Hand-over after the visit to the toy brand

They sell a construction range and want a new set for ages six and up: a buildable motorised robot vehicle with a head, a scoop in front and something springy to squeeze. Children build it without tools and take it apart again. Volume is 100,000 sets a year, made under contract.

**What it must do**
- Drive forwards and back on indoor floors at 0.1 to 0.2 m/s, over edges of 1 mm. The switch must be in reach while it runs.
- Bob its scoop 7 mm in each turn of the drive, so that it looks busy.
- Push light things ahead and carry 30 g laid in the scoop. It need not pick anything up.
- Run 3 hours on one set of household alkaline cells, 4.5 V in all.
- Survive a child who holds the wheels or the scoop while it runs.

**Limits**
- At most 260 mm long, 160 mm wide and 145 mm high when built, and 450 g with cells.
- EN 71-1 and EN 62115. Only a tool may open the cell compartment. Gaps between moving pieces stay under 5 mm or over 12 mm, for fingers.

**What it must fit**
Every piece must join their present sets: a square grid of 15 mm, pieces 6.5 mm thick, and holes of 8.0 mm with a recess of 10.2 x 1.8 mm at both mouths.

**Money and making**
They aim at 9 euros a set ex works, without cells. The maker is a toy moulding shop that buys in motors and hardware. It has no two-shot press, and it can give each set about five minutes of hand labour. The child does the rest.

The designer's answer:

**1. What the brief comes down to**

- Weight with cargo: 445 g by estimate, plus 30 g, is 4.7 N.
- Driving torque: 2.7 N of that rests on the runners in front and slides at a friction of 0.3, so the tyres must give 0.8 N. On a 25.5 mm wheel that is 0.021 N m. Lifting the moving frame (about 2.7 N, an estimate) on a 3 mm crank adds 0.008 N m. Together I plan for 0.03 N m, before anything is pushed ahead.
- Abuse: a child holds the scoop or the wheels with the motor on. This case loads the frame most.

**2. One motor rolls the robot and rocks it**

A second motor for the scoop would need its own gears, wiring and switch, which the 9 euros do not allow. So each wheel carries a crank peg, 3 mm off its axis, that turns in the frame. Two smooth pins near the front slide in guides on the motor module. The frame swings about them, and head and scoop ride on it.

The lip lies 86 mm ahead of the slide pins and the crank pegs 71 mm behind, so the lip moves 6 x 86 / 71 = 7 mm. The guides are 15.2 mm long for a 7.8 mm pin and a 6 mm stroke.

Both cranks must stay in phase or the frame twists. The axle therefore has one flat, in line at both ends, and the wheels go on only one way.

**3. Wheels inside the frame, runners in front**

Wheels outside the rail pins would make the robot about 151 mm wide. That fits, but it leaves a long overhung axle and open tyres. Instead each wheel fills the 8.7 mm between module and link, and its web is closed.

Four wheels would need a second axle where the guides sit. Two curved acetal runners do that job, and also pin a cross beam under the module. Their 30 mm radius meets a 1 mm edge at 15 degrees. With the scoop empty, climbing it takes an estimated 1.4 N, and the tyres give 1.5 N.

The slide pins sit almost above the cross beam, so the gap between rail and beam stays under 2 mm.

**4. A frame that cannot fold**

Each side has a straight rail, an upright with two bends and a link with one. The upright is pinned to the rail at several holes. The link joins the rail 90 mm behind the scoop's hinge, and the neck joins upright and link higher up. That makes a stiff triangle out of ordinary kit joints. With uprights one hole shorter, the gap under the rear of the neck would close to about 8.5 mm, where fingers need over 12. As built it stays over 23 mm.

The wheels snap onto the axle and the scoop snaps onto its hinge pins. Both tie the two sides together at rail level, where the neck alone would let them swing out.

With the module held, the lip pressed down at its middle and the clutch at its upper limit of 0.16 N m, at mid-stroke:
- the cranks pull 0.16 / 0.003 = 53 N
- the hand holds 53 x 71 / 86 = 44 N
- each upright's end carries 44 x 56 / 29 / 2 = 42 N

Nearer its dead centres the crank could pull harder; 44 N is the most that I expect of a child's hand. The upright then bends with 42 x 29 = 1.2 N m at its hinge hole, where the section modulus is about 170 mm³. That is 7 MPa. At the slide pin each side carries 22 x 86 = 1.9 N m, or 11 MPa even if the upright takes it alone. Both are low for ABS, which yields at about 40 MPa.

**5. Gears, and a clutch for small hands**

The motor is a stock 130-frame type: 8,250 rpm free, 3.1 mN m at stall. Without the last of the three fine stages the ratio is only 32, and the robot would run far above 0.2 m/s. Three stages of 10 to 34 teeth and one of 10 to 28 give 110.

- Stall at the wheels: 3.1 x 110 x 0.66 = 0.225 N m.
- Rated at 31 % of that: 0.07 N m at 52 rpm, against the 0.03 needed.

The last stage is of module 0.8, the others of 0.6. At 0.6 its centres would be 11.4 mm apart, and the 10.6 mm tip radius of the wheel before it would run into the axle. At 0.8 it clears by 1.6 mm.

A stalled motor would load the teeth with the full 0.225 N m. So the output gear sits on four sloping dogs under a 16 N spring. Without friction it holds 16 N x 4.8 mm x tan 30° = 0.044 N m. With greased friction I estimate 0.11, within 0.08 to 0.16.

The axle is one acetal moulding in plain bores. The clusters turn on 2 mm steel pins held at both ends.

**6. Joints that a six-year-old can undo**

The holes are given, so the pegs are mine: 7.8 mm, hollow and split, with barbs ramped on both sides so that they also pull out. A short peg's arms strain about 2 %, by estimate. Every piece with a snapping peg is therefore acetal or polypropylene. Flat pieces have only holes, and ABS serves there.

Pockets of 2.3 mm on both faces leave a 1.9 mm web, which saves weight and cooling time.

**7. Scoop, head and band**

The scoop is a floor of two fifteen-hole plates with a beam between them, walled by a beam in front, a beam behind and a triangle at each side. Without the one in front, round things would roll out down the slope. Five pins join the floor to its hinge plate, three of them in line with the hinge cubes. It lies on the uprights' ends, about 13 degrees nose down, and gives upward by 13.5 degrees at a bump. Pin heads under its lip clear the floor by 3.7 mm at the lowest.

The head stacks plates, cubes and triangular ears. Bought wobbly eyes press into two pin heads. The springy piece is a zigzag band round the back; it is polypropylene, because rubber would sag.

**8. Cells, switch and leads**

Three AA cells side by side need over 43 mm, and the module has 37 mm behind the axle. Three AAA cells fit. At 0.9 W they give 0.2 A, so 3 hours take 0.6 Ah.

The end contacts are soldered into the switch board, which saves the battery leads. The motor's two leads run through a comb, ahead of the axle, to a keyed plug. A resettable fuse (0.35 A hold) guards against the 0.8 A of a stalled motor. The slider for forward, off and back stands out of the module's rear.

**Making, at 100,000 sets**

- Eleven flat ABS pieces: two-plate moulds whose core pins meet in the middle of each hole. Shared pieces save tools: the nine-hole beam serves three times, the triangle four.
- Pins, cubes, wheels, runners and axle: acetal, with slides where pegs are hollow.
- Gears: acetal, straight pull.
- Cap and band: polypropylene, with slides.
- Shells: ABS, with slides for the side sockets and the frame's guides. Door and slider: ABS, straight pull.
- Clutch spring: coiled from wire.
- Contacts: stamped phosphor bronze, nickel plated.
- Bought: motor, O-ring tyres (there is no two-shot press), steel pins, screws, switch, connectors, eyes.

**Assembly and service**

1. Factory: slider, door nut and bridge contacts go into the lower shell.
2. Motor, three clusters and the axle with its clutch drop into open seats on the seam.
3. The board is screwed down, six pegs are heat-staked over the contacts and the motor is plugged in.
4. Teeth and dogs are greased, and the upper shell goes on with four screws.
5. Home: an adult fits the cells behind a door with a captive screw.
6. The child clicks on wheels, cross beam and back plate, builds scoop and head, then presses both sides on, adds the scoop's side triangles and pins the band.

**Check against the brief**

- Size: met. About 238 long, 141 wide over the band and 143 high at the top of the stroke.
- Mass: not shown. The 445 g, with cells of 11.5 g each, is an estimate only 1 % under the limit. That leaves 5 g for the fuller sides and the fixed scoop asked for below, so weight may have to be saved elsewhere, and the set must be weighed against the 450 g.
- Speed: met. 0.14 m/s at rated load, about 0.17 at 0.03 N m.
- Scoop bob: met, 7 mm.
- Pushing: met. Grip sets the limit: with 30 g in the scoop the tyres give 1.35 N and the runners take 0.8 N, by estimate. The 0.5 N left slides about 170 g at a friction of 0.3, and brings the torque to 0.03 + 0.5 x 0.0255 = 0.043 N m, of the rated 0.07. Whatever is lower than the pin heads passes under the lip.
- 30 g cargo: met on torque, and for round things over 9 mm. The floor slopes forward by up to 14 degrees. There a step of 20 x (1 - cos 14°) = 0.6 mm holds a 40 mm ball, and the front beam is 14.6 mm high. Smaller things can slip through the floor's holes or out beside the rear beam. Whether the rest stays in as the scoop bobs is to be tested.
- 1 mm edges: to be tested with the scoop empty; the margin is thin. With 30 g in it **missed**, by estimate: 2.7 N then rests on the runners, the climb takes 1.7 N and the tyres give 1.35 N. Flatter runners or more weight on the wheels have to be worked out.
- 3 hours: to be tested.
- Held wheels: to be tested. Slip depends on friction, and a slick clutch could let go below the rated 0.07 N m.
- Held scoop: **missed**. The two pins at the floor's rear alone might pull out at about 11 N on the lip, or 15 N on each, by estimate. At 44 N the three in line with the hinge cubes share 2 x 20 = 40 N. That is 13 N each if they share evenly, but up to 20 N on the outer two if they don't, so these may still pull out; they push back in. At 0.11 N m the clutch slips only at 0.11 / 0.003 x 71 / 86 = 30 N. A firmer joint has to be worked out for the clutch's upper limit. The hold of the pins, that of the one peg on each hinge cube (42 - 22 = 20 N) and that of the fixing to the uprights asked for below have to be tested up to 44 N on the lip, downward and upward, as a fixed scoop can't give way.
- Finger gaps: **missed**. Rail and cross beam stay under 2 mm, and the gap under the rear of the neck stays over 23 mm. But 8.7 mm is left between the module and the frame's sides and 7.4 mm between the wheels and the rails, and the gap between the scoop's rear edge and the module's front wall closes to about 7.5 mm with the scoop lifted. Over the module's front lugs, the scoop's underside then closes from about 6 mm to 1 mm. The lifted scoop also stands up to 7 mm off the uprights' ends. Before approval the module's sides must be filled out to leave under 5 mm, and the scoop must be fixed to the uprights, so it no longer gives at a bump. The shapes for both have to be worked out: an even fill would leave 11 mm to the bare rails, and a cube under the scoop's floor would miss the hole in the upright's end by 0.8 mm. What gaps then remain round the slide pins, over the front lugs, behind the scoop and beside the wheels has to be worked out and closed.
- Cell compartment opened only by a tool: met, by the door's captive M2.5 screw and the four screws in the shells. The rest of EN 71-1 and EN 62115: to be tested.
- Grid and holes: met on the flat pieces, with a 15 mm grid, 6.5 mm thickness and 8.0 mm holes recessed 10.2 x 1.8 mm at both mouths. Barbs have only 9.4 mm of room in some of the module's sockets and 9.2 mm in the band's eyes. Whether the brand's own pegs catch there is to be tested, and the room widened if they don't.
- Building and undoing by hand: to be tested. The wheels are the stiffest, at an estimated 30 N to pull off.
- Switch in reach: met. The slider stands almost 8 mm out of the module's rear, below the back plate and clear of the moving frame.
- Five minutes of labour: to be tested.
- 9 euros: not costed. One motor, shared moulds and home assembly serve it.
- Something springy to squeeze: to be tested. The band is there, but it sags by about 5 mm, and neither its spring-back nor the hold of its ends is shown yet.

The model that follows has none of the changes asked for above, and can't be released without them.

design.py (build123d, millimetres) builds the pieces and their assembly, and ends with product, the parts list, where each made piece names the folder of its shop programs. Part 1 of 3:

FILE: design.py
"""Collector robot, built from a motorised construction kit.

A grey motor module rolls on two wheels and two runners. Crank pegs on the wheels rock the frame, which carries
the head and a hinged scoop. The scoop bobs 7 mm in each turn, pushes light things ahead and carries what is laid on it.
"""

from functools import cache
from math import acos, asin, cos, degrees, pi, radians, sin, tan

from build123d import *


# The kit's grid
PITCH = 15
THICK = 6.5  # beams and plates
WIDTH = 14.6  # a beam: 0.2 short of the grid on each side
HEAD = PITCH - THICK  # a pin's head and a plate make up one pitch
DRAFT = 1
RIB_DRAFT = 0.6
EDGE_R = 0.4

# Kit hole and the lattice round it
HOLE_D = 8
RECESS_D, RECESS_DEEP, MOUTH = 10.2, 1.8, 0.25
RING_D, RIM, POCKET_DEEP, POCKET_R, TIE_R = 12.8, 1.4, 2.3, 0.5, 1
LAND_END = THICK - RECESS_DEEP  # where a barb finds its hold
BLIND_DEEP = 6.9
BARB_ROOM = 9.4  # across, behind the land of each socket

# Kit peg and pin
PEG_D, PEG_BORE, PEG_SPLIT = 7.8, 5.6, 2.8
PEG_TIP_D, PEG_TIP, PEG_SHORT, PEG_ROOT = 7.4, 0.6, 0.1, 0.3
# A window tapers a short peg's arms, and radii blend their roots: 9 N an arm at 2.1 % peak strain; acetal and PP bear 6 % in a snap
PEG_WINDOW, PEG_WINDOW_R, PEG_FOOT_R = (4.8, 5.8), 0.8, 1
BARB_RAMP, BARB_LAND = 40, 0.15  # the back of a barb is a ramp too, so that the kit comes apart again
PEG_BARBS, PIN_BARBS = (0.3,), (0.15, 0.45)  # reach over the hole's edge, for each plate
FLANGE_AF, FLANGE, WAIST_AF, HEAD_BORE = 12.2, 1.5, 9, 4.4

# Cube
CUBE_PEG_FACE = 7.35
CUBE_WINDOW, CUBE_FLOOR = 11.4, 2.2
CUBE_RIM, CUBE_CORNER_DEEP = 1, 1.2

# Bent beams: two pitches at 45 degrees
BEND = 45
RISE = 2 * PITCH * sin(radians(BEND))
NOSE = 2 * PITCH  # the uprights reach this far ahead of the scoop's hinge, and the scoop lies on their ends

# Cap: y, half width, height of the side, half width and height of the crest, all over its sole
CAP_ROWS = [
    (-36, 20.5, 0.8, 18.5, 2),
    (-35, 21.3, 1.8, 18.3, 4.5),
    (-32, 21.8, 3, 15.8, 7),
    (-28, 22, 3.8, 13.5, 8.6),
    (-22, 22, 4.5, 11.3, 10),
    (-15, 22, 5, 9.4, 11),
    (-7, 22, 5.3, 8, 11.7),
    (0.5, 22, 5.3, 8, 12),
    (8, 22, 5.3, 8, 12.2),
]
CAP_EDGE_R, CAP_HEEL_R, CAP_DRAFT = 1.2, 3, 3
CAP_WALL = 1.8
CAP_GROOVE, CAP_GROOVE_DEEP = 0.8, 0.4
CAP_GROOVE_PATH = [(6.5, -16.5), (8.7, -27.5), (11.7, -34)]

# Wobbly eye
EYE_D, EYE_BACK, EYE_HIGH, EYE_SKIN, EYE_STEM = 10, 0.8, 3, 0.3, 5
PUPIL_D, PUPIL_THICK = 6, 0.5
EYE_PRESS = 0.06  # the stem's ribs, 0.25 tight in the pin's head, are drawn as a plain taper

# Zigzag band
BAND_HIGH, BAND_WIDE, BAND_STRAND, BAND_LOOPS = 35.5, 7.4, 2.8, 15
BAND_FIRST, BAND_RISE = 14.5, 7  # from the eye to the middle of the first loop
BAND_FLARE, BAND_BACK, BAND_CORNER_R = 10.5, 108, 46  # the bow behind the head
BAND_TILT = 4.5
BAND_CREST = 0.2  # cut off each loop's crown
BAND_EYE, BAND_NECK, BAND_NECK_HIGH = 6, 10.3, 5  # thickness at the eye's top; from its centre to the neck's end
BAND_RECESS_D, BAND_TAB = 9.2, 3.2  # room for the pin's barb; a tab that leans on the upright and holds the band up

# Running gear
TYRE_FREE, TYRE_BORE, TYRE_CORD = 43, 45, 3  # O-ring 43 x 3, stretched by 5 % into its groove
WHEEL_R = TYRE_BORE / 2 + TYRE_CORD
WHEEL_X, WHEEL_WIDE, WHEEL_WEB = 37.7, 7.4, 1.6
WHEEL_RIM_IN, WHEEL_LIP_D, WHEEL_RIM_WIDE, WHEEL_HUB_D, WHEEL_SPOKES = 42, 47.4, 6, 9.2, 4
WHEEL_SPOKE = 1.2
CRANK, CRANK_ANGLE = 3, 45  # the peg stands this far behind the top
CRANK_COLLAR_D, CRANK_COLLAR = 11, 0.8
HUB_FINGER, HUB_SLOT = 1.6, 1.1  # two fingers in the hub snap into a groove round the axle's end
HUB_BEAD, HUB_BEAD_AT, HUB_GROOVE_DEEP, HUB_GROOVE_FLOOR = 0.25, 1, 0.3, 0.4
AXLE_D, AXLE_RIB, AXLE_CLEAR_D, RUNNING, BEARING_WIDE = 6, 2.2, 8, 0.2, 3.5
AXLE_FLAT, AXLE_PRESS = 2, 0.04  # the kit's output: one flat, in line at both ends, so wheels and cranks push on only in phase
AXLE_END = WHEEL_X + WHEEL_WIDE - WHEEL_WEB
AXLE_RIBS = [(-30.5, 22.5), (25.2, 31)]  # cored to a cross from here to there
AXLE_BORE, AXLE_BORE_START = 2, 33  # and hollow under outputs and journals
COLLAR_D, COLLAR = 13.6, 2.4  # runs between the left bearing and a rib, and holds the axle both ways
RUNNER_R, RUNNER_LONG, RUNNER_WIDE, RUNNER_LIP, RUNNER_TIP = 30, 28, 12, 2.5, 0.9  # its sole meets an edge of 1 mm at 15 degrees

# Module; its origin is on the output axis, in the seam of the shells
BOX_X = (5 * PITCH - (PITCH - WIDTH)) / 2
BOX_FRONT, BOX_BACK = -4 * PITCH - WIDTH / 2, 2 * PITCH + WIDTH / 2
BOX_TOP, BOX_R, BOX_EDGE_R = 20.5, 3, 1.5
BOX_BOTTOM = -17
WALL, FLOOR, RIB = 2, 1.6, 1.5
SEAM_LIP, SEAM_LIP_HIGH, SEAM_PLAY = 0.95, 1.2, 0.1
SOCKET_WALL, LEAD_IN = 1.2, 0.3
CEILING = BOX_TOP - BLIND_DEEP - SOCKET_WALL  # under the pockets
TOP_ROWS = [k * PITCH for k in range(-2, 1)]
TOP_POCKET, TOP_POCKET_X = (5, 12), (24.5, 31.5)
TOP_WINDOW_X = -30
TOP_CORE_D, TOP_CORE_X, TOP_CORE_SKIN = 3.2, 17, 2  # cores from inside between the sockets
TOP_SPOKE = 1.6  # the floor of a top socket hangs on spokes, with a notch in the land above each
SHORT_ROW, SHORT_ROW_X, TOP_SEAM = -3 * PITCH, 7.5, 0.4
BADGE_AT, BADGE_D, BADGE_INNER_D, BADGE_DEEP = (-18, -51), 21, 11, 0.3
SOCKET_Z, SOCKET_BLOCK = BOX_TOP - PITCH / 2, BARB_ROOM + 2 * SOCKET_WALL
FRONT_SOCKETS, FRONT_RECESS, FRONT_BROW, FRONT_SILL = (-PITCH, 0, PITCH, 2 * PITCH), 2.3, 1.3, 5.6
FRONT_BAR = 1.8
SIDE_SOCKET_Y = -2 * PITCH
SIDE_MARK_AT, SIDE_MARK_D = (-48, 10.5), 13
EDGE_NOTCHES = [(-BOX_X, -2 * PITCH), (-BOX_X, -PITCH), (BOX_X, -3 * PITCH), (BOX_X, -2 * PITCH)]
BACK_SOCKET_X = 2 * PITCH
SKID_X, SKID_Y = PITCH, -71.5  # two rings that the flat cross beam is pinned to
SLOT_LONG, SLOT_HIGH, SLOT_JAW, SLOT_BACK = 15.2, 8, 2, 30.8  # a guide for the frame at each front corner
SHELL_SCREWS = [(-21.5, -35), (22.5, -53.5), (30.2, -22.5), (-4, 18.5)]
SCREW_D, SCREW_LONG, SCREW_PILOT, SCREW_CLEAR, SCREW_WELL_D, SCREW_BOSS_D = 2.2, 9.5, 1.6, 2.5, 4.8, 4.4
PILOT_DEEP = 9

# Gear train: 10 to 34 teeth three times, then 10 to 28 coarser ones, 110 : 1
# With all plays taken up and the centres 0.05 long, each mesh keeps a contact ratio of 1.1.
MODULE, PINION_TEETH, WHEEL_TEETH, SHIFT, BACKLASH, PRESSURE = 0.6, 10, 34, 0.35, 0.12, 20
LAST_MODULE, OUTPUT_TEETH = 0.8, 28
STAGE, LAST_STAGE = WHEEL_TEETH / PINION_TEETH, OUTPUT_TEETH / PINION_TEETH
CENTRES, LAST_CENTRES = MODULE * (PINION_TEETH + WHEEL_TEETH) / 2, LAST_MODULE * (PINION_TEETH + OUTPUT_TEETH) / 2
GEAR_BOSS, GEAR_WIDE, PINION_WIDE, GEAR_STAGGER, GEAR_X = 0.5, 3, 5, 4.5, 9
GEAR_LONG = GEAR_BOSS + GEAR_WIDE + PINION_WIDE
GEAR_HUB_D, GEAR_RIM_IN, GEAR_WEB = 5, 15.4, 1.5
GEAR_PIN_D, GEAR_PIN_LONG, GEAR_BORE, GEAR_END_PLAY = 2, 14, 2.1, 0.15
GEAR_SEAT_LONG = GEAR_PIN_LONG + 0.7  # ISO 2338 pins come 0.5 longer or shorter; the shortest keeps 1.5 in each pedestal
GEAR_GATE_ROOM = 0.6  # at the pinion's end, where the gate leaves a stub
GEAR_PIN_AT = (GEAR_LONG + GEAR_GATE_ROOM - GEAR_END_PLAY) / 2
PEDESTAL, PEDESTAL_WIDE, SEAT_PLAY = 4, 3.8, 0.05
GEARS = [(GEAR_X + k * GEAR_STAGGER, (k - 2) * CENTRES - LAST_CENTRES) for k in range(3)]

# Slip clutch in the output gear: four dogs under a spring of 16 N let go at 0.08 to 0.16 N m as friction goes, 0.11 greased, either way round
CLUTCH_X, CLUTCH_CUP, CLUTCH_WEB, CLUTCH_WIDE, CLUTCH_CUP_D, CLUTCH_BORE = 23, 1.3, 1.7, 5, 15.4, 6.1
CLUTCH_HUB_D, CLUTCH_HUB_END = 7.9, 6.5
CLUTCH_FLANGE_D, CLUTCH_DOGS, DOG_TO, DOG_WIDE, DOG_HIGH, DOG_FLANK, DOG_PLAY = 13.6, 4, 6.6, 3.2, 0.7, 30, 0.1
SPRING_WIRE, SPRING_D, SPRING_COILS, SPRING_FREE, SPRING_FITTED = 0.8, 10, 2, 10.8, 5.6  # 4.9 long on the dogs' crests, solid at 4
SPRING_AT = CLUTCH_CUP + CLUTCH_WEB
SHIM_D, SHIM = 12, 0.5  # DIN 988
CLIP_GROOVE_D, CLIP_D, CLIP_THICK, CLIP_MOUTH, CLIP_PLAY = 5, 11, 0.7, 4.1, 0.05  # DIN 6799; its groove sets the spring's length
SHIM_AT = SPRING_AT + SPRING_FITTED
CLIP_AT = SHIM_AT + SHIM

# Motor of the 130 frame
MOTOR_D, MOTOR_FLATS, MOTOR_LONG = 20.1, 15.1, 25
MOTOR_NOSE, MOTOR_TAIL, MOTOR_BLOCK = (6.15, 1.7), (10, 2.3), (8.5, 1.4, 4.5)
MOTOR_SHAFT_D, MOTOR_SHAFT_OUT, MOTOR_OVERALL, MOTOR_PRESS = 2, 10, 38, 0.04
MOTOR_LUG, MOTOR_LUG_AT = (2, 1.5, 0.3), 3
ARMATURE_D, ARMATURE_LONG = 12.6, 10
MOTOR_X, MOTOR_Y, MOTOR_PLAY, MOTOR_ROOM_D = 5, GEARS[0][1] - CENTRES, 0.1, 21
MOTOR_RIBS = (-12, -1)
PINION_X, PINION_CAP = GEAR_X - GEAR_BOSS, 1.2
PINION_BORE_DEEP = MOTOR_X + MOTOR_SHAFT_OUT - PINION_X

# Bay for three IEC LR03 (AAA) cells, its contacts and door
CELL_D, CELL_LONG, CELL_PITCH = 10.3, 44.3, 10.7
BAY_X, BAY_Y, BAY_LONG, BAY_ROOF = -4, 18.5, 49.4, -4.7
BAY_WIDE = 3 * CELL_PITCH
CELL_Z = -10
CELL_ROWS = [BAY_Y + k * CELL_PITCH for k in (-1, 0, 1)]
CELL_WAYS = (1, -1, 1)  # the end of the bay that each cell's minus pole lies at
STOP_MINUS, STOP_PLUS = 22.6, 21.6  # from the bay's middle to the ribs that stop a cell's flat end and its shoulder
STOP_WIDE, STOP_APART, STOP_FOOT, STOP_LEAD_IN = 1.2, 6.6, -11, 2
STRIP, STRIP_R, FINGER, FINGER_LEAN, FINGER_TIP, FINGER_TIP_ANGLE = 0.38, 1.2, 4, 8, 2.7, 40
FINGER_FREE = 7  # degrees further than it sits, so that it still presses on the shortest cell
ROOT_Z, ROOT_PEG_AT, ROOT_LONG, ROOT_WIDE, ROOT_PEG_D, ROOT_HOLE = -2, 17, 6, 6, 2, 2.1
ROOT_SEAT_D, ROOT_PEG_PROUD, STAKE_D, STAKE_HIGH = 6, 3, 3.6, 0.9  # each peg is heat-staked to a head over the contact's root
TAIL_AT, TAIL_WIDE, TAIL_HOLE, TAIL_OUT = 12, 1, 1.3, 1.2  # an end contact's tail is soldered into the board
DOOR, DOOR_LEDGE, DOOR_START, DOOR_END, DOOR_PLAY, DOOR_R = 1.5, 1, -31, 33, 0.15, 1.5
DOOR_TAB, DOOR_TAB_OUT, DOOR_TAB_THICK, DOOR_TAB_PLAY = 4, 1.8, 1.2, 0.6
DOOR_SCREW_AT, DOOR_SCREW_D, DOOR_SCREW_LONG, DOOR_HEAD = (27.5, BAY_Y), 2.5, 6, (5, 2.1)
DOOR_BOSS_D, DOOR_BOSS_HIGH, DOOR_SEAT = 7.8, 3.4, 1.2
RETAINER, NUT_AF, NUT_HIGH, NUT_PLAY, NUT_POST_D = (4.5, 0.5), 5, 2, 0.2, 5.2
NUT_Z = BOX_BOTTOM + DOOR_BOSS_HIGH + 2

# Switch board, parts downward, and the slider in the module's back; the board bridges the axle
BOARD, BOARD_R, BOARD_AT, BOARD_Z, BOARD_HOLE_D, BOARD_BOSS_HOLE = (28, 48, 1.6), 1.5, (BAY_X, 9.6), 5, 2.4, 5.6
BOARD_POSTS = [(6, -9), (-14.5, BAY_Y + CELL_PITCH / 2)]
TAILS = {"plus": (BAY_X - TAIL_AT, CELL_ROWS[0]), "minus": (BAY_X + TAIL_AT, CELL_ROWS[2])}
SWITCH, SWITCH_KNOB, SWITCH_SHOE, SWITCH_TRAVEL, SWITCH_Y = (16, 6.6, 5), (2, 2, 2.6), (7, 5, 2.5), 3, 28.5
SWITCH_Z = BOARD_Z - SWITCH[1] / 2
SLIDER, SLIDER_NUB, SLIDER_EAR, SLIDER_CORE = (20, 9.4, 1.2), (6, 4.6, 10), (1.6, 4.4, 2.5), (2, 2.2, 9)
SLIDER_Y, SLIDER_PLAY = BOX_BACK - WALL - 0.25, 0.15
SLIDER_SPARE = 0.5  # the slot has this to spare, so the switch reaches its ends wherever the board sits
JACK, JACK_ROOM, JACK_KEY, JACK_PITCH, JACK_X = (5.9, 4.8, 7.6), (4.9, 3.4, 4.85), 1, 2, -11  # JST PH, two ways
PLUG_GRIP, PLUG_PRESS = (5.8, 4.4, 2), 0.05  # the ribs and contacts that hold the plug are drawn as a plain tight fit
JACK_Y, JACK_Z = BOARD_AT[1] - BOARD[1] / 2, BOARD_Z - JACK[1] / 2
LEAD_D, COMB_Y, COMB_WIDE, COMB_OVER = 1, -30, 7, 2

# Places; the frame's origin is the scoop's hinge, in the first hole of the rails
NECK_X = 2.5 * PITCH
SIDE_X = NECK_X + HEAD  # inner face of upright and link
RAIL_X = SIDE_X + THICK
SHOULDER_Y, SHOULDER_Z = 3 * PITCH + RISE, RISE + 3 * PITCH  # so high that the gap under the neck stays over 12, for fingers
LINK_Y = 6 * PITCH
PEG_Y, PEG_Z = LINK_Y + RISE / 2, RISE / 2  # the crank pegs' holes
OUTPUT_Y = PEG_Y - CRANK * sin(radians(CRANK_ANGLE))
RAIL_Z = WHEEL_R + CRANK * cos(radians(CRANK_ANGLE)) - PEG_Z
SLIDE_Y = 2 * PITCH  # the frame rocks right above the flat cross beam, so the gap to that stays under 2
SLOT_Y, SLOT_Z = SLIDE_Y - PEG_Y - 0.3, RAIL_Z - WHEEL_R  # in the module, in the middle of the slide pins' stroke
RUNNER_SOLE = WHEEL_R + BOX_BOTTOM - THICK
HINGE_Y, HINGE_Z = 3 * PITCH, -2 * THICK - PITCH / 2  # in the scoop, from the top of its first row
SLOPE = degrees(asin((-HINGE_Z - THICK - WIDTH / 2) / NOSE))

X, Y, Z = Vector(1, 0, 0), Vector(0, 1, 0), Vector(0, 0, 1)
UP, DOWN = (Align.CENTER, Align.CENTER, Align.MIN), (Align.CENTER, Align.CENTER, Align.MAX)


def span(x0, x1, y0, y1):
    """A rectangle between two pairs of coordinates."""
    return Pos((x0 + x1) / 2, (y0 + y1) / 2) * Face.make_rect(abs(x1 - x0), abs(y1 - y0))


def turned(*profile):
    """A solid of revolution about z from (radius, z) points."""
    with BuildPart() as part:
        with BuildSketch(Plane.XZ):
            Polygon(*profile, align=None)
        revolve(axis=Axis.Z)
    return part.part


def taper_pin(d, z0, z1, angle=RIB_DRAFT):
    """A boss or core pin: d across at z0, and wider toward z1 by its draft."""
    return turned((0, z0), (d / 2, z0), (d / 2 + abs(z1 - z0) * tan(radians(angle)), z1), (0, z1))


def tapered(face, reach, angle):
    """The face drawn out by the vector reach, with draft: it narrows on the way, or widens if the angle is negative."""
    face = face.face()
    with BuildPart() as part:
        extrude(face, amount=reach.length, dir=reach.normalized())
        sides = part.faces().filter_by(lambda f: abs(f.normal_at().dot(reach.normalized())) < 0.1)
        draft(sides, Plane(face.center(), z_dir=reach), angle)
    return part.part


def drafted(face, z0, z1, angle=RIB_DRAFT):
    """A rib or block with this outline at z0, which grows toward its root at z1."""
    return tapered(Plane.XY.offset(z0) * face, Z * (z1 - z0), -angle)


def rounded_pockets(faces, radius=POCKET_R):
    """The faces with their corners rounded; what is too narrow for a core is dropped."""
    kept = []
    for face in faces:
        if face.area > 12:
            face = face if face.normal_at().Z > 0 else -face
            kept.append(face.fillet_2d(radius, [v for v in face.vertices() if is_corner(face, v)]))
    return kept


def is_corner(face, vertex):
    ends = [e.tangent_at(t) for e in face.edges() for t in (0, 1) if (e @ t - Vector(vertex)).length < 1e-4]
    return len(ends) == 2 and ends[0].cross(ends[1]).length > 0.05


@cache
def socket(deep):
    """The room of a kit hole, from its mouth at z = 0 downward."""
    lean = tan(radians(RIB_DRAFT))
    return turned(
        (0, 0), (RECESS_D / 2 + MOUTH, 0), (RECESS_D / 2, -MOUTH), (RECESS_D / 2 - RECESS_DEEP * lean, -RECESS_DEEP),
        (HOLE_D / 2 + (deep - RECESS_DEEP) * lean, -RECESS_DEEP), (HOLE_D / 2, -deep), (0, -deep))


# ---------------------------------------------------------------- beams and plates


def lattice(outline, inner, holes):
    """A flat kit piece: rim, web, a ring round each hole and a tie between neighbouring rings."""
    top = Plane.XY.offset(THICK / 2)
    with BuildSketch() as web:
        add(inner)
        with Locations(holes):
            Circle(RING_D / 2, mode=Mode.SUBTRACT)
    with BuildPart() as pockets:
        for face in rounded_pockets(web.faces()):
            add(tapered(top * face, -Z * POCKET_DEEP, DRAFT))
        for a in map(Vector, holes):
            for b in map(Vector, holes):
                if tuple(a) < tuple(b) and abs((b - a).length - PITCH) < 0.01:
                    with Locations(Plane((a + b) / 2 + Z * (THICK / 2 - POCKET_DEEP), z_dir=b - a)):
                        Cylinder(TIE_R, PITCH - RING_D + 1, mode=Mode.SUBTRACT)
    with BuildPart() as part:
        add(tapered(outline, Z * THICK / 2, DRAFT))
        fillet(part.edges().group_by(Axis.Z)[-1], EDGE_R)
        add(pockets.part, mode=Mode.SUBTRACT)
        with Locations(top), Locations(holes):
            add(socket(THICK / 2), mode=Mode.SUBTRACT)
        mirror(about=Plane.XY)
    return part.part


def bar(corners, holes):
    """A beam along a line with these corners."""
    outlines = []
    for width in (WIDTH, WIDTH - 2 * RIM):
        with BuildSketch() as outline:
            for a, b in zip(map(Vector, corners), map(Vector, corners[1:])):
                with Locations((a + b) / 2):
                    SlotCenterToCenter((b - a).length, width, rotation=(b - a).get_signed_angle(X))
        outlines.append(outline.sketch)
    return lattice(*outlines, holes)


def plate(corners, holes):
    """A plate with a hole in each of these corners."""
    outlines = []
    for width in (WIDTH, WIDTH - 2 * RIM):
        with BuildSketch() as outline:
            Polygon(*corners, align=None)
            offset(amount=width / 2)
        outlines.append(outline.sketch)
    return lattice(*outlines, holes)


def grid(columns, rows):
    return [((i - (columns - 1) / 2) * PITCH, (k - (rows - 1) / 2) * PITCH) for i in range(columns) for k in range(rows)]


def straight_beam(count):
    holes = grid(count, 1)
    return bar([holes[0], holes[-1]], holes)


def square_plate(columns, rows):
    holes = grid(columns, rows)
    x, y = holes[-1]
    return plate([(-x, -y), (x, -y), (x, y), (-x, y)], holes)


def make_beam_3():
    return straight_beam(3)


def make_beam_5():
    return straight_beam(5)


def make_beam_7():
    return straight_beam(7)


def make_beam_9():
    return straight_beam(9)


def make_face_plate():
    return square_plate(5, 2)


def make_plate_15():
    return square_plate(3, 5)


def make_neck_plate():
    return square_plate(5, 4)


def make_under_plate():
    """Five holes in front, between the uprights, and seven behind, over them."""
    holes = [(x, y + way * PITCH / 2) for way, count in ((-1, 5), (1, 7)) for x, y in grid(count, 1)]
    return plate([holes[0], holes[4], holes[-1], holes[5]], holes)


def make_triangle():
    holes = [(i * PITCH, k * PITCH) for i in range(3) for k in range(3 - i)]
    return plate([(0, 0), (2 * PITCH, 0), (0, 2 * PITCH)], holes)


def make_upright():
    """Five pitches flat, two at 45 degrees, three upright; the origin is the lower bend."""
    flat = [(x, 0) for x in range(-3 * PITCH - NOSE, 1, PITCH)]
    upright = [(RISE, RISE + k * PITCH) for k in range(4)]
    return bar([flat[0], flat[-1], upright[0], upright[-1]], [*flat, (RISE / 2, RISE / 2), *upright])


def make_link():
    """Two pitches at 45 degrees, four upright; the origin is the lowest hole."""
    holes = [(0, 0), (RISE / 2, RISE / 2), *[(RISE, RISE + k * PITCH) for k in range(5)]]
    return bar([holes[0], holes[2], holes[6]], holes)


# ---------------------------------------------------------------- pins and cubes


def barb(reach, catch, crest, end, lead_in):
    """One arm's barb: the peg's own round moved out along +x and back, so that its whole edge enters the hole at once."""
    out = reach + (HOLE_D - PEG_D) / 2
    with BuildPart() as part:
        for x, z in ((0, catch), (out, crest), (out, crest + BARB_LAND), (-lead_in, end)):
            with BuildSketch(Plane((x, 0, z), x_dir=-X)):
                Circle(PEG_D / 2)
        loft(ruled=True)
        split(bisect_by=Plane.YZ.offset(PEG_SPLIT / 4))
    return part.part


def shank(tip):
    """A smooth peg."""
    return turned((0, -PEG_ROOT), (PEG_D / 2, -PEG_ROOT), (PEG_D / 2, tip - PEG_TIP), (PEG_TIP_D / 2, tip), (0, tip))


@cache
def peg(barbs=PEG_BARBS, window=PEG_WINDOW):
    """A split peg along +z. Its barbs point along x, and a pair of them catches in the far recess of each hole."""
    tip, start = len(barbs) * THICK - PEG_SHORT, -PEG_ROOT
    # All ramps are as long as the tip's, so the barb on the stiff part of a long arm has a flatter one
    ramp = (barbs[-1] + (HOLE_D - PEG_D) / 2) / tan(radians(BARB_RAMP))
    with BuildPart() as part:
        for k, reach in enumerate(barbs):
            catch, end = k * THICK + LAND_END, (k + 1) * THICK - PEG_SHORT
            with Locations((0, 0, start)):
                Cylinder(PEG_D / 2, catch - start, rotation=(0, 0, 90), align=UP)
            with PolarLocations(0, 2):
                add(barb(reach, catch, catch + ramp, end, (PEG_D - PEG_TIP_D) / 2 if end == tip else 0))
            start = end
        if window:
            with BuildSketch(Plane.XZ), Locations((0, -PEG_ROOT)):
                Rectangle(PEG_D / 2 + PEG_FOOT_R, PEG_FOOT_R, align=Align.MIN)
                with Locations((PEG_D / 2 + PEG_FOOT_R, PEG_FOOT_R)):
                    Circle(PEG_FOOT_R, mode=Mode.SUBTRACT)
            revolve(axis=Axis.Z)
        with BuildSketch(Plane.XZ) as split_outline:
            if window:
                foot, top, high = window[0] / 2, window[1] / 2, LAND_END - EDGE_R
                Polygon((-foot, 0), (foot, 0), (top, high), (-top, high), align=None)
                fillet(split_outline.vertices(), PEG_WINDOW_R)
            RectangleRounded(PEG_SPLIT, 2 * tip, POCKET_R, align=(Align.CENTER, Align.MIN))
        extrude(amount=PEG_D, both=True, mode=Mode.SUBTRACT)
    return part.part


@cache
def spool():
    """A pin's head: two hexagon flanges and a waist, from z = 0 down."""
    with BuildPart() as part:
        for z in (0, FLANGE - HEAD):
            add(tapered(Plane.XZ * span(-FLANGE_AF, FLANGE_AF, z, z - FLANGE), Y * FLANGE_AF / 2, RIB_DRAFT))
        mirror(about=Plane.XZ)
        with BuildSketch():
            RegularPolygon(FLANGE_AF / 2, 6, major_radius=False)
        extrude(amount=-HEAD, mode=Mode.INTERSECT)
        with BuildSketch(Plane.XY.offset(-FLANGE / 2)):
            RegularPolygon(WAIST_AF / 2, 6, major_radius=False)
        extrude(amount=FLANGE - HEAD)
    return part.part


def peg_bore(z0, z1, mouth=PEG_BORE):
    """The hollow of a peg, which widens from z0 to its mouth at z1."""
    return taper_pin(mouth - 2 * abs(z1 - z0) * tan(radians(RIB_DRAFT)), z0, z1)


def make_pin():
    """Goes through two plates and catches in each; the origin is under its head."""
    with BuildPart() as part:
        add(spool())
        add(peg(PIN_BARBS, window=None))
        add(peg_bore(0, 2 * THICK), mode=Mode.SUBTRACT)
        add(peg_bore(0, -HEAD, HEAD_BORE), mode=Mode.SUBTRACT)
    return part.part


def double_ended(upper, lower, upper_long=THICK):
    """A pin's head with a peg at each end; the origin is its middle."""
    with BuildPart() as part:
        with Locations((0, 0, HEAD / 2)):
            add(spool())
        for way, end, long in ((1, upper, upper_long), (-1, lower, THICK)):
            with Locations(Plane(way * HEAD / 2 * Z, x_dir=X, z_dir=way * Z)):
                add(end)
            add(peg_bore(0, way * (HEAD / 2 + long)), mode=Mode.SUBTRACT)
    return part.part


def make_spacer():
    return double_ended(peg(), peg())


def make_slide_pin():
    return double_ended(peg(), shank(THICK - PEG_SHORT))  # the smooth end runs in the module's guide


def make_hinge_pin():
    """Catches in upright and rail, where its tip shows. The scoop snaps onto its short end and turns there, and so ties the frame's sides together."""
    return double_ended(peg(PIN_BARBS, window=None), peg(), 2 * THICK)


def make_runner():
    """A short ski along x that pins the flat cross beam to the module; its lips hug the beam, so it stays straight."""
    tip, inner = RUNNER_LONG / 2, PITCH / 2
    tip_z = RUNNER_R * (1 - cos(asin(tip / RUNNER_R))) - RUNNER_SOLE
    right = [(tip, tip_z), (tip - EDGE_R, tip_z + RUNNER_TIP), (inner + POCKET_R, RUNNER_LIP), (inner, RUNNER_LIP - POCKET_R), (inner, 0)]
    with BuildSketch(Plane.XZ) as side:
        with BuildLine():
            ThreePointArc((-tip, tip_z), (0, -RUNNER_SOLE), (tip, tip_z))
            Polyline(*right, *[(-x, z) for x, z in right[::-1]])
        make_face()
    with BuildPart() as part:
        add(tapered(side.sketch, Y * RUNNER_WIDE / 2, RIB_DRAFT))
        mirror(about=Plane.XZ)
        add(peg(PIN_BARBS, window=None))
        add(peg_bore(0, 2 * THICK), mode=Mode.SUBTRACT)
    return part.part


CUBE_PEGS = [Plane(-PITCH / 2 * Z, x_dir=X, z_dir=-Z), Plane(-PITCH / 2 * X, x_dir=Z, z_dir=-X)]


def cube_window(top=PITCH):
    """Cores the cube out from above; barbs of pins in the sockets catch on its sides."""
    return drafted(Face.make_rect(CUBE_WINDOW, PITCH - 2 * LAND_END - PEG_SHORT), CUBE_FLOOR - CUBE_PEG_FACE, top)


def make_cube():
    """Pegs toward -x and -z, a socket through y, a window toward +z."""
    with BuildPart() as part:
        add(tapered(Plane.XZ * span(-CUBE_PEG_FACE, WIDTH / 2, -CUBE_PEG_FACE, WIDTH / 2), Y * WIDTH / 2, RIB_DRAFT))
        mirror(about=Plane.XZ)
        for way in (1, -1):
            mouth = Plane(way * WIDTH / 2 * Y, x_dir=X, z_dir=way * Y)
            with BuildSketch(mouth):
                Rectangle(WIDTH - 2 * CUBE_RIM, WIDTH - 2 * CUBE_RIM)
                Circle(RING_D / 2 - EDGE_R, mode=Mode.SUBTRACT)
                with PolarLocations(RING_D / 2, 4):
                    Rectangle(2, 5, mode=Mode.SUBTRACT)
            extrude(amount=-CUBE_CORNER_DEEP, mode=Mode.SUBTRACT)
            with Locations(mouth):
                add(socket(WIDTH / 2), mode=Mode.SUBTRACT)
        add(cube_window(), mode=Mode.SUBTRACT)
        with Locations(CUBE_PEGS):
            add(peg())
            add(peg_bore(0, THICK), mode=Mode.SUBTRACT)
    return part.part


# ---------------------------------------------------------------- cap, eyes and band


def cap_loft(rows, wall=0, sink=0):
    """The cap's body through its rows, less a wall; it runs on below the sole."""
    foot = -THICK - 3
    with BuildPart() as part:
        for y, half, side, crest_half, crest in rows:
            half, crest_half, crest = half - wall, crest_half - wall / 3, crest - THICK - sink - wall
            side = min(side - THICK - sink - wall / 2, crest - 1)
            lean = (side - foot) * tan(radians(CAP_DRAFT))
            right = [(half + lean, foot), (half, side), (crest_half, crest)]
            with BuildSketch(Plane.XZ.offset(-y)):
                with BuildLine():
                    FilletPolyline(*right, *[(-x, z) for x, z in right[::-1]], radius=CAP_EDGE_R)
                    Line((-half - lean, foot), right[0])
                make_face()
        loft()
    return part.part


@cache
def cap_room():
    """The hollow under the peak."""
    with BuildPart() as part:
        add(cap_loft(CAP_ROWS[2:], CAP_WALL))
        plan = span(-2 * PITCH, 2 * PITCH, CAP_ROWS[2][0] + 0.1, -PITCH / 2 - CAP_WALL - EDGE_R)
        add(tapered(Plane.XY.offset(-THICK - 1) * plan, Z * PITCH, DRAFT), mode=Mode.INTERSECT)
    return part.part


CAP_PEG = Plane((0, 0, 0), x_dir=Y, z_dir=-Z)
CAP_BORE_END = CAP_ROWS[-3][4] - THICK - CAP_WALL


def make_cap():
    """A peak with three grooves, on a heel whose peg points down from the origin."""
    with BuildPart() as grooves:
        with BuildSketch(Plane.XY.offset(-THICK)):
            for way in (-1, 0, 1):
                with BuildLine() as path:
                    points = [(way * x, y) for x, y in CAP_GROOVE_PATH]
                    ThreePointArc(*points) if way else Line(points[0], points[-1])
                SlotArc(path.edge(), CAP_GROOVE)
        extrude(amount=PITCH)
        add(cap_loft(CAP_ROWS, sink=CAP_GROOVE_DEEP), mode=Mode.SUBTRACT)
    with BuildPart() as bounds:  # the peak stands on the sole, the heel on the beam behind it
        for reach in (Z * PITCH, -Z * THICK):
            add(tapered(span(-2 * PITCH, 2 * PITCH, -3 * PITCH, -PITCH / 2), reach, CAP_DRAFT))
        add(tapered(span(-WIDTH / 2, WIDTH / 2, -PITCH, WIDTH / 2), Z * THICK, CAP_DRAFT))
        fillet(bounds.edges().filter_by(Axis.X).filter_by(lambda e: e.center().Y > 0).sort_by(Axis.Z)[-1], CAP_HEEL_R)
    with BuildPart() as part:
        add(cap_loft(CAP_ROWS))
        add(bounds.part, mode=Mode.INTERSECT)
        add(cap_room(), mode=Mode.SUBTRACT)
        add(grooves.part, mode=Mode.SUBTRACT)
        with Locations(CAP_PEG):
            add(peg())
            add(peg_bore(-CAP_BORE_END, THICK), mode=Mode.SUBTRACT)
    return part.part


def make_eye_back():
    """The white back of a wobbly eye, with the stem that is pressed into a pin's head."""
    with BuildPart() as part:
        Cylinder(EYE_D / 2, EYE_BACK, align=UP)
        add(taper_pin(HEAD_BORE + EYE_PRESS - 2 * EYE_STEM * tan(radians(RIB_DRAFT)), -EYE_STEM, 0))
    return part.part


def make_eye_pupil():
    with BuildPart() as part, Locations((0, 0, EYE_BACK)):
        Cylinder(PUPIL_D / 2, PUPIL_THICK, align=UP)
    return part.part


def make_eye_dome():
    with BuildPart() as part:
        for skin, mode in ((0, Mode.ADD), (EYE_SKIN, Mode.SUBTRACT)):
            with BuildSketch(Plane.XZ):
                with Locations((0, EYE_BACK)):
                    Ellipse(EYE_D / 2 - skin, EYE_HIGH - EYE_BACK - skin)
                add(span(0, EYE_D, EYE_BACK, EYE_HIGH + 1), mode=Mode.INTERSECT)
            revolve(axis=Axis.Z, mode=mode)
    return part.part


BAND_X, BAND_FOOT = RAIL_X + THICK / 2, BAND_RISE - BAND_HIGH / 2


@cache
def band_path():
    """The band's middle line, from the left eye round the back to the right one."""
    out = BAND_X + BAND_BACK * tan(radians(BAND_FLARE))
    with BuildLine() as path:
        FilletPolyline((-BAND_X, 0), (-out, BAND_BACK), (out, BAND_BACK), (BAND_X, 0), radius=BAND_CORNER_R)
    return path.wire()


def band_step():
    """From one loop to the next."""
    return (band_path().length - 2 * BAND_FIRST) / (BAND_LOOPS - 1)


@cache
def band_wall():
    with BuildPart() as part:
        with BuildSketch(Plane.XY.offset(BAND_FOOT), mode=Mode.PRIVATE) as foot:
            with BuildLine():
                offset(band_path(), amount=BAND_WIDE / 2 + BAND_HIGH / 2 * tan(radians(RIB_DRAFT)), side=Side.BOTH)
            make_face()
        add(tapered(foot.sketch, Z * BAND_HIGH, RIB_DRAFT))
    return part.part


@cache
def band_gaps(way):
    """The gaps between the loops that open upward (1) or downward (-1)."""
    path, step = band_path(), band_step()
    lean = BAND_HIGH / 2 * tan(radians(DRAFT))
    inner = step / 4 - BAND_STRAND / 2 - lean
    outer = inner + BAND_STRAND
    crown = BAND_HIGH / 2 + BAND_CREST
    with BuildSketch() as gap:
        with BuildLine():
            foot = CenterArc((0, outer - crown), inner, 270, 90 - DRAFT)
            past = degrees(acos(1 - 1.5 * BAND_CREST / outer)) / 2
            shoulder = CenterArc((step / 2, crown - outer), outer, 90 + past, 90 - past - DRAFT)
            Line(foot @ 1, shoulder @ 1)
            Polyline(shoulder @ 0, ((shoulder @ 0).X, crown + 1), (0, crown + 1), foot @ 0)
        make_face()
        mirror(about=Plane.YZ)
    gaps = []
    for k in range(BAND_LOOPS + (way > 0)):
        t = (BAND_FIRST + (k - (way > 0) / 2) * step) / path.length
        along = path.tangent_at(t)
        gaps.append(extrude(Plane(path @ t + Z * BAND_RISE, x_dir=along, z_dir=along.cross(way * Z)) * gap.face(), amount=THICK, both=True, mode=Mode.PRIVATE))
    return gaps


def band_ends():
    """What is left out of the wall round each eye: all ahead of the first strand, and its lower third."""
    with BuildPart() as part:
        with BuildSketch(Plane.YZ):
            add(span(-PITCH, BAND_FIRST, -BAND_HIGH, 0))
            add(span(-PITCH, WIDTH / 2, -BAND_HIGH, BAND_HIGH))
        extrude(amount=BAND_X + PITCH, both=True)
    return part.part


def eye_slab():
    """The drafted slab that the right eye is cut from."""
    return drafted(span(BAND_X - BAND_EYE / 2, BAND_X + BAND_EYE / 2, -HEAD, BAND_NECK), WIDTH / 2 + 1, BAND_FOOT)


def eye_recess():
    """Room for the pin's first barbs on the inner side of the right eye, open downward."""
    floor = RAIL_X + THICK - LAND_END
    with BuildPart() as part:
        with BuildSketch(Plane.YZ.offset(RAIL_X - 1)):
            Circle(BAND_RECESS_D / 2)
            foot = BAND_RECESS_D / 2 - BAND_FOOT * tan(radians(CAP_DRAFT))
            Polygon((-foot, BAND_FOOT), (foot, BAND_FOOT), (BAND_RECESS_D / 2, 0), (-BAND_RECESS_D / 2, 0), align=None)
        extrude(amount=THICK)
        split(bisect_by=Plane((floor, 0, 0), z_dir=X.rotate(Axis.Y, -RIB_DRAFT)), keep=Keep.BOTTOM)
    return part.part


def band_eye():
    """The right eye, with its neck and the tab behind the upright."""
    with BuildPart() as tab:
        add(drafted(span(RAIL_X - BAND_TAB, BAND_X, WIDTH / 2 - 2, BAND_NECK), BAND_NECK_HIGH, BAND_FOOT))
        split(bisect_by=Plane(Y.rotate(Axis.X, -BAND_TILT) * WIDTH / 2, z_dir=Y.rotate(Axis.X, -BAND_TILT)))
        add(drafted(span(BAND_X - BAND_EYE / 2, BAND_X + BAND_EYE / 2, -HEAD, PITCH), WIDTH / 2 + 1, BAND_FOOT), mode=Mode.SUBTRACT)
    with BuildPart() as part:
        with BuildSketch(Plane.YZ.offset(BAND_X)):
            Circle(WIDTH / 2)
            add(span(0, PITCH, 0, BAND_NECK_HIGH))
            Circle(HOLE_D / 2, mode=Mode.SUBTRACT)
        extrude(amount=THICK, both=True)
        add(eye_slab(), mode=Mode.INTERSECT)
        add(eye_recess(), mode=Mode.SUBTRACT)
        add(tab.part)
    return part.part


def make_band():
    """A springy zigzag with an eye at each end; in polypropylene it sags 5 mm under its own weight."""
    # It is moulded in the curve that it takes in use
    with BuildPart() as part:
        add(band_wall())
        add(band_gaps(1), mode=Mode.SUBTRACT)
        add(band_gaps(-1), mode=Mode.SUBTRACT)
        add(band_ends(), mode=Mode.SUBTRACT)
        eye = band_eye()
        add([eye, eye.mirror(Plane.YZ)])
    return part.part


# ---------------------------------------------------------------- wheels and gears


def hexagon(across_flats):
    with BuildSketch() as sketch:
        RegularPolygon(across_flats / 2, 6, major_radius=False)
    return sketch.sketch


def axle_seat(deep):
    """A hole with one flat that is pushed on the axle's end until it bottoms, with a lead-in at z = 0."""
    with BuildPart() as part:
        for z, more in ((0, EDGE_R), (EDGE_R, -AXLE_PRESS / 2), (deep, -AXLE_PRESS / 2)):
            with BuildSketch(Plane.XY.offset(z)):
                Circle(AXLE_D / 2 + more)
                add(span(AXLE_FLAT + more, AXLE_D, -AXLE_D, AXLE_D), mode=Mode.SUBTRACT)
        loft(ruled=True)
    return part.part


def hub_beads():
    """The beads on the hub's two fingers, with a lead-in ahead and a ramp behind."""
    bore, crest = (AXLE_D - AXLE_PRESS) / 2, AXLE_D / 2 - HUB_BEAD
    back = HUB_BEAD_AT + (bore - crest) / tan(radians(BARB_RAMP))
    with BuildPart() as part:
        add(turned((bore, EDGE_R), (crest, HUB_BEAD_AT - BARB_LAND), (crest, HUB_BEAD_AT), (bore, back), (bore + EDGE_R, back), (bore + EDGE_R, EDGE_R)))
        Box(HUB_FINGER + HUB_SLOT, WHEEL_HUB_D, WHEEL_WIDE, align=UP, mode=Mode.INTERSECT)
    return part.part


TYRE_Z = WHEEL_WIDE - WHEEL_RIM_WIDE / 2
CRANK_PLANE = Plane((CRANK, 0, WHEEL_WIDE + CRANK_COLLAR))


def make_wheel():
    """A pulley for an O-ring tyre. Its crank peg snaps into the link and its hub onto the axle, so the axle ties the frame's sides together.
    Its web is closed, so no finger is drawn past the link."""
    web, inside, lip = WHEEL_WIDE - WHEEL_WEB, WHEEL_WIDE - WHEEL_RIM_WIDE, WHEEL_LIP_D / 2
    with BuildPart() as bounds:  # the outer face has draft along y
        add(tapered(Plane.XZ * span(-WHEEL_R, WHEEL_R, -1, WHEEL_WIDE), Y * WHEEL_R, RIB_DRAFT))
        mirror(about=Plane.XZ)
    with BuildPart() as part:
        add(turned(
            (0, 0), (WHEEL_HUB_D / 2, 0), (WHEEL_HUB_D / 2 + 0.1, web), (WHEEL_RIM_IN / 2 - 0.1, web), (WHEEL_RIM_IN / 2, inside),
            (lip, inside), (lip, WHEEL_WIDE), (0, WHEEL_WIDE)))
        add(bounds.part, mode=Mode.INTERSECT)
        with Locations((0, 0, TYRE_Z)):
            Torus((TYRE_BORE + TYRE_CORD) / 2 + 0.1, TYRE_CORD / 2 + 0.1, mode=Mode.SUBTRACT)
        with PolarLocations(0, WHEEL_SPOKES, start_angle=180 / WHEEL_SPOKES):
            add(drafted(span(WHEEL_HUB_D / 2 - 0.5, WHEEL_RIM_IN / 2 + 0.5, -WHEEL_SPOKE / 2, WHEEL_SPOKE / 2), web - 2 * WHEEL_SPOKE, web))
        with Locations(CRANK_PLANE):
            add(axle_disc(CRANK_COLLAR_D, -2 * CRANK_COLLAR, 0).rotate(Axis.Z, 90))
            add(peg())
            add(peg_bore(-CRANK_COLLAR, THICK), mode=Mode.SUBTRACT)
        add(axle_seat(web), mode=Mode.SUBTRACT)
        add(hub_beads())
        with GridLocations(HUB_FINGER + HUB_SLOT, 0, 2, 1):
            add(tapered(Face.make_rect(HUB_SLOT, WHEEL_HUB_D + 1), Z * web, RIB_DRAFT), mode=Mode.SUBTRACT)
    return part.part


def make_tyre():
    # Its cord thins by 2 % when stretched, and is drawn at full size
    with BuildPart() as part:
        Torus((TYRE_BORE + TYRE_CORD) / 2, TYRE_CORD / 2)
    return part.part


def dogs(play=0, turn=0):
    """Ridges with sloping flanks on the axle's flange; with play, their grooves in the gear."""
    sunk = EDGE_R
    with BuildPart() as part:
        with BuildSketch(Plane.YZ.offset(AXLE_D / 3).rotated((0, DRAFT * (not play), 0))), Locations((0, CLUTCH_CUP - sunk)):
            Trapezoid(DOG_WIDE + play + 2 * sunk / tan(radians(DOG_FLANK)), DOG_HIGH + play + sunk, DOG_FLANK, align=(Align.CENTER, Align.MIN))
        extrude(amount=DOG_TO - AXLE_D / 3 + 3 * play)
        if not play:
            Cylinder(DOG_TO, CLUTCH_WIDE, align=UP, mode=Mode.INTERSECT)
    return [part.part.rotate(Axis.Z, turn + k * 360 / CLUTCH_DOGS) for k in range(CLUTCH_DOGS)]


def axle_disc(d, z0, z1):
    """A collar on the axle or the crank; its faces have draft along x."""
    with BuildPart() as part:
        add(tapered(Plane.YZ * span(-d, d, z0, z1), X * d, RIB_DRAFT))
        mirror(about=Plane.YZ)
        Cylinder(d / 2, 2 * AXLE_END, mode=Mode.INTERSECT)
    return part.part


COLLAR_X = BEARING_WIDE + RUNNING - BOX_X


def make_axle():
    """One moulding: two journals, a thrust collar, the clutch's flange with its dogs, the clip's groove, and a keyed, grooved output at each end."""
    r, groove_end = AXLE_D / 2, CLUTCH_X + CLIP_AT + CLIP_THICK
    groove_start = groove_end - CLIP_THICK - CLIP_PLAY
    with BuildPart() as part:
        add(turned(
            (0, -AXLE_END), (r - EDGE_R, -AXLE_END), (r, EDGE_R - AXLE_END), (r, groove_start), (CLIP_GROOVE_D / 2, groove_start),
            (CLIP_GROOVE_D / 2, groove_end), (r, groove_end), (r, AXLE_END - EDGE_R), (r - EDGE_R, AXLE_END), (0, AXLE_END)))
        with BuildSketch(Plane.XZ):
            with Locations((r - HUB_GROOVE_DEEP, WHEEL_X + HUB_BEAD_AT - BARB_LAND / 2)):
                wide = HUB_GROOVE_FLOOR + 2 * EDGE_R / tan(radians(BARB_RAMP))
                Trapezoid(wide, EDGE_R, BARB_RAMP, rotation=90, align=(Align.CENTER, Align.MAX))
            mirror(about=Plane.XZ)
        revolve(axis=Axis.Z, mode=Mode.SUBTRACT)
        add(axle_disc(COLLAR_D, COLLAR_X, COLLAR_X + COLLAR))
        add(axle_disc(CLUTCH_FLANGE_D, CLUTCH_X, CLUTCH_X + CLUTCH_CUP))
        with Locations((0, 0, CLUTCH_X)):
            add(dogs())
        for start, end in AXLE_RIBS:
            with BuildSketch(Plane.XY.offset(start)), GridLocations(AXLE_RIB + r, AXLE_RIB + r, 2, 2):
                RectangleRounded(r, r, POCKET_R)
            extrude(amount=end - start, mode=Mode.SUBTRACT)
        add([peg_bore(way * AXLE_BORE_START, way * AXLE_END, AXLE_BORE) for way in (-1, 1)], mode=Mode.SUBTRACT)
        with BuildSketch(Plane.XZ):
            Polygon((AXLE_FLAT, BOX_X), (AXLE_D, BOX_X), (AXLE_D, AXLE_END), (AXLE_FLAT - EDGE_R, AXLE_END), (AXLE_FLAT, AXLE_END - EDGE_R), align=None)
            mirror(about=Plane.XZ)
        extrude(amount=AXLE_D, both=True, mode=Mode.SUBTRACT)
    return part.part


@cache
def teeth(count, shift, first=0, module=MODULE):
    """The outline of an involute gear; a tooth stands at the angle first."""
    pitch_r, angle = module * count / 2, radians(PRESSURE)
    base, tip, root = pitch_r * cos(angle), pitch_r + module * (1 + shift), pitch_r - module * (1.25 - shift)
    half = (module * (pi / 2 + 2 * shift * tan(angle)) - BACKLASH / 2) / (2 * pitch_r) + tan(angle) - angle

    def flank(r, centre, side):
        roll = acos(min(base / r, 1))
        turn = centre + side * (half - tan(roll) + roll)
        return r * cos(turn), r * sin(turn)

    start = max(base, root + module / 4)
    with BuildSketch() as sketch:
        with BuildLine():
            for k in range(count):
                centre = radians(first) + 2 * pi * k / count
                for side in (-1, 1):
                    Line(flank(root, centre, side), flank(start, centre, side))
                    ThreePointArc(*[flank(r, centre, side) for r in (start, (start + tip) / 2, tip)])
                Line(flank(tip, centre, -1), flank(tip, centre, 1))
                Line(flank(root, centre, 1), flank(root, centre + 2 * pi / count, -1))
        make_face()
    return sketch.sketch


def make_pinion():
    """Pressed on the knurled end of the motor's shaft until that meets the floor of its bore."""
    with BuildPart() as part:
        extrude(teeth(PINION_TEETH, SHIFT), amount=PINION_BORE_DEEP + PINION_CAP)
        with Locations(Plane.YX):
            CounterSinkHole((MOTOR_SHAFT_D - MOTOR_PRESS) / 2, MOTOR_SHAFT_D / 2 + EDGE_R, depth=PINION_BORE_DEEP)
    return part.part


def cluster(pinion_module):
    with BuildPart() as part:
        extrude(Plane.XY.offset(GEAR_BOSS) * teeth(WHEEL_TEETH, -SHIFT, 180 / WHEEL_TEETH), amount=GEAR_WIDE)
        Cylinder(GEAR_RIM_IN / 2, GEAR_BOSS + GEAR_WIDE - GEAR_WEB, align=UP, mode=Mode.SUBTRACT)
        Cylinder(GEAR_HUB_D / 2, GEAR_BOSS + GEAR_WIDE, align=UP)
        extrude(Plane.XY.offset(GEAR_BOSS + GEAR_WIDE) * teeth(PINION_TEETH, SHIFT, module=pinion_module), amount=PINION_WIDE)
        with Locations(Plane.YX):
            CounterSinkHole(GEAR_BORE / 2, GEAR_BORE / 2 + LEAD_IN)
    return part.part

def make_cluster_gear():
    return cluster(MODULE)


def make_last_cluster_gear():
    return cluster(LAST_MODULE)


def make_gear_pin():
    """ISO 2338 dowel pin 2 x 14."""
    with BuildPart() as part:
        Cylinder(GEAR_PIN_D / 2, GEAR_PIN_LONG, align=UP)
        chamfer(part.edges().filter_by(GeomType.CIRCLE), 0.2)
    return part.part


def make_output_gear():
    """Rides on the axle: the flange and its dogs lie in the cup, the spring round the hub on the other side."""
    with BuildPart() as part:
        extrude(teeth(OUTPUT_TEETH, -SHIFT, 180 / OUTPUT_TEETH, LAST_MODULE), amount=CLUTCH_WIDE)
        Cylinder(CLUTCH_CUP_D / 2, CLUTCH_CUP, align=UP, mode=Mode.SUBTRACT)
        add(dogs(DOG_PLAY, turn=90 - CRANK_ANGLE), mode=Mode.SUBTRACT)
        add(taper_pin(CLUTCH_CUP_D, SPRING_AT, CLUTCH_WIDE, DRAFT), mode=Mode.SUBTRACT)
        add(taper_pin(CLUTCH_HUB_D, CLUTCH_HUB_END, SPRING_AT, DRAFT))
        Hole(CLUTCH_BORE / 2)
    return part.part


def make_clutch_spring():
    with BuildPart() as part:
        Cylinder(SPRING_D / 2, SPRING_FITTED, align=UP)
        Hole(SPRING_D / 2 - SPRING_WIRE)
    return part.part


def make_clutch_shim():
    """DIN 988 shim ring 6 x 12 x 0.5, which the spring's end turns on when the clutch slips."""
    with BuildPart() as part:
        Cylinder(SHIM_D / 2, SHIM, align=UP)
        Hole((AXLE_D + 0.1) / 2)
    return part.part


def make_clutch_clip():
    """DIN 6799 E-clip for a groove of 5; its mouth points along +x."""
    with BuildPart() as part:
        with BuildSketch():
            Circle(CLIP_D / 2)
            Circle(CLIP_GROOVE_D / 2, mode=Mode.SUBTRACT)
            Rectangle(CLIP_D, CLIP_MOUTH, align=(Align.MIN, Align.CENTER), mode=Mode.SUBTRACT)
        extrude(amount=CLIP_THICK)
    return part.part


# ---------------------------------------------------------------- motor, cells and switch

MOTOR_LUG_Y, MOTOR_LUG_Z = MOTOR_FLATS / 2 + MOTOR_BLOCK[1], MOTOR_BLOCK[2] / 2 - MOTOR_LONG


def make_motor_can():
    """Can, magnets and brush cap; the shaft points along +z from the front face."""
    with BuildPart() as part:
        with BuildSketch():
            Circle(MOTOR_D / 2)
            Rectangle(MOTOR_D, MOTOR_FLATS, mode=Mode.INTERSECT)
        extrude(amount=-MOTOR_LONG)
        Cylinder(MOTOR_NOSE[0] / 2, MOTOR_NOSE[1], align=UP)
        with Locations((0, 0, -MOTOR_LONG)):
            Cylinder(MOTOR_TAIL[0] / 2, MOTOR_TAIL[1], align=DOWN)
        with Locations((0, MOTOR_LUG_Y, MOTOR_LUG_Z)):
            Box(*MOTOR_BLOCK, align=(Align.CENTER, Align.MAX, Align.CENTER))
            with GridLocations(2 * MOTOR_LUG_AT, 0, 2, 1):
                Box(*MOTOR_LUG, align=(Align.CENTER, Align.MIN, Align.CENTER))
        with Locations((0, 0, -MOTOR_LONG / 2)):
            Cylinder(ARMATURE_D / 2 + EDGE_R, ARMATURE_LONG + 2, mode=Mode.SUBTRACT)
        Hole(MOTOR_SHAFT_D / 2 + 0.02)
    return part.part


def make_motor_rotor():
    # The knurl under the pinion is drawn as plain shaft
    with BuildPart() as part:
        with Locations((0, 0, MOTOR_SHAFT_OUT)):
            Cylinder(MOTOR_SHAFT_D / 2, MOTOR_OVERALL, align=DOWN)
        with Locations((0, 0, -MOTOR_LONG / 2)):
            Cylinder(ARMATURE_D / 2, ARMATURE_LONG)
            Cylinder(MOTOR_SHAFT_D, ARMATURE_LONG + 1.8)
    return part.part


def make_cell():
    """IEC LR03, its minus pole at z = 0."""
    nub_d, nub, edge = 3.7, 1.2, 0.5
    with BuildPart() as part:
        Cylinder(CELL_D / 2, CELL_LONG - nub, align=UP)
        chamfer(part.edges().filter_by(GeomType.CIRCLE), edge, edge * 0.8)
        Cylinder(nub_d / 2, CELL_LONG, align=UP)
    return part.part


# A contact's origin is in the middle of the bay, at the level of its root; the cell's end is at x = CELL_LONG / 2.
FINGER_BENDS = (90 + FINGER_LEAN, FINGER_TIP_ANGLE)
CREST = Vector(CELL_LONG / 2 + STRIP_R + STRIP, CELL_Z - ROOT_Z)  # centre of the lower bend
FINGER_LONG = (-STRIP_R - CREST.Y + (2 * STRIP_R + STRIP) * sin(radians(FINGER_LEAN))) / cos(radians(FINGER_LEAN))
KNEE_X = CREST.X + FINGER_LONG * sin(radians(FINGER_LEAN)) - (2 * STRIP_R + STRIP) * cos(radians(FINGER_LEAN))


TAIL_BEND = TAIL_AT + STRIP / 2 + STRIP_R  # where the tail turns up
TAIL_LONG = BOARD_Z + BOARD[2] + TAIL_OUT - ROOT_Z - STRIP - STRIP_R
BRIDGE_ROWS = (-CELL_PITCH / 2, CELL_PITCH / 2)


def contact_root(rows, tail):
    """The flat part of a contact, as far as the first bends of fingers and tail."""
    wide = rows[-1] - rows[0] + ROOT_WIDE
    with BuildSketch() as root:
        with Locations((ROOT_PEG_AT, 0)):
            Rectangle(ROOT_LONG, wide)
        for y in rows:
            add(span(ROOT_PEG_AT, KNEE_X, y - FINGER / 2, y + FINGER / 2))
        if tail:
            add(span(TAIL_BEND, ROOT_PEG_AT, -TAIL_WIDE / 2, TAIL_WIDE / 2))
        fillet(root.vertices().filter_by(lambda v: abs(v.X - ROOT_PEG_AT) < ROOT_LONG / 2 + 0.1 and abs(v.Y) < wide / 2 - 0.1), STRIP)
        with Locations([(ROOT_PEG_AT, y) for y in rows]):
            Circle(ROOT_HOLE / 2, mode=Mode.SUBTRACT)
    return root.sketch


def contact(rows, tail):
    middle = STRIP_R + STRIP / 2
    with BuildSketch() as finger:
        with BuildLine():
            knee = JernArc((KNEE_X, STRIP / 2), (1, 0), middle, -FINGER_BENDS[0])
            leaf = PolarLine(knee @ 1, FINGER_LONG, -FINGER_BENDS[0])
            crest = JernArc(leaf @ 1, leaf % 1, middle, FINGER_BENDS[1])
            PolarLine(crest @ 1, FINGER_TIP, FINGER_BENDS[1] - FINGER_BENDS[0])
        trace(line_width=STRIP)
    with BuildPart() as part:
        extrude(contact_root(rows, tail), amount=STRIP)
        for y in rows:
            extrude(Plane.XZ.offset(-y) * finger.sketch, amount=FINGER / 2, both=True)
        if tail:
            with BuildSketch(Plane.XZ):
                with BuildLine():
                    heel = JernArc((TAIL_BEND, STRIP / 2), (-1, 0), middle, -90)
                    PolarLine(heel @ 1, TAIL_LONG, 90)
                trace(line_width=STRIP)
            extrude(amount=TAIL_WIDE / 2, both=True)
    return part.part


def make_bridge_contact():
    return contact(BRIDGE_ROWS, tail=False)


def make_end_contact():
    return contact((0,), tail=True)


def on_board(x, y):
    """A place in the module, seen from the side of the board that has the parts."""
    return x - BOARD_AT[0], BOARD_AT[1] - y


def make_board():
    with BuildPart() as part:
        with BuildSketch():
            RectangleRounded(*BOARD[:2], BOARD_R)
            for d, places in ((BOARD_HOLE_D, BOARD_POSTS), (TAIL_HOLE, TAILS.values()), (BOARD_BOSS_HOLE, SHELL_SCREWS[-1:])):
                with Locations([on_board(*at) for at in places]):
                    Circle(d / 2, mode=Mode.SUBTRACT)
        extrude(amount=BOARD[2])
    return part.part


def plug_section(press=0):
    """What enters the socket, with the key that lets it in one way only."""
    with BuildSketch() as section:
        Rectangle(JACK_ROOM[0] + press, JACK_ROOM[1] + press)
        Rectangle(JACK_KEY, JACK[1] / 2, align=(Align.CENTER, Align.MAX))
    return section.sketch
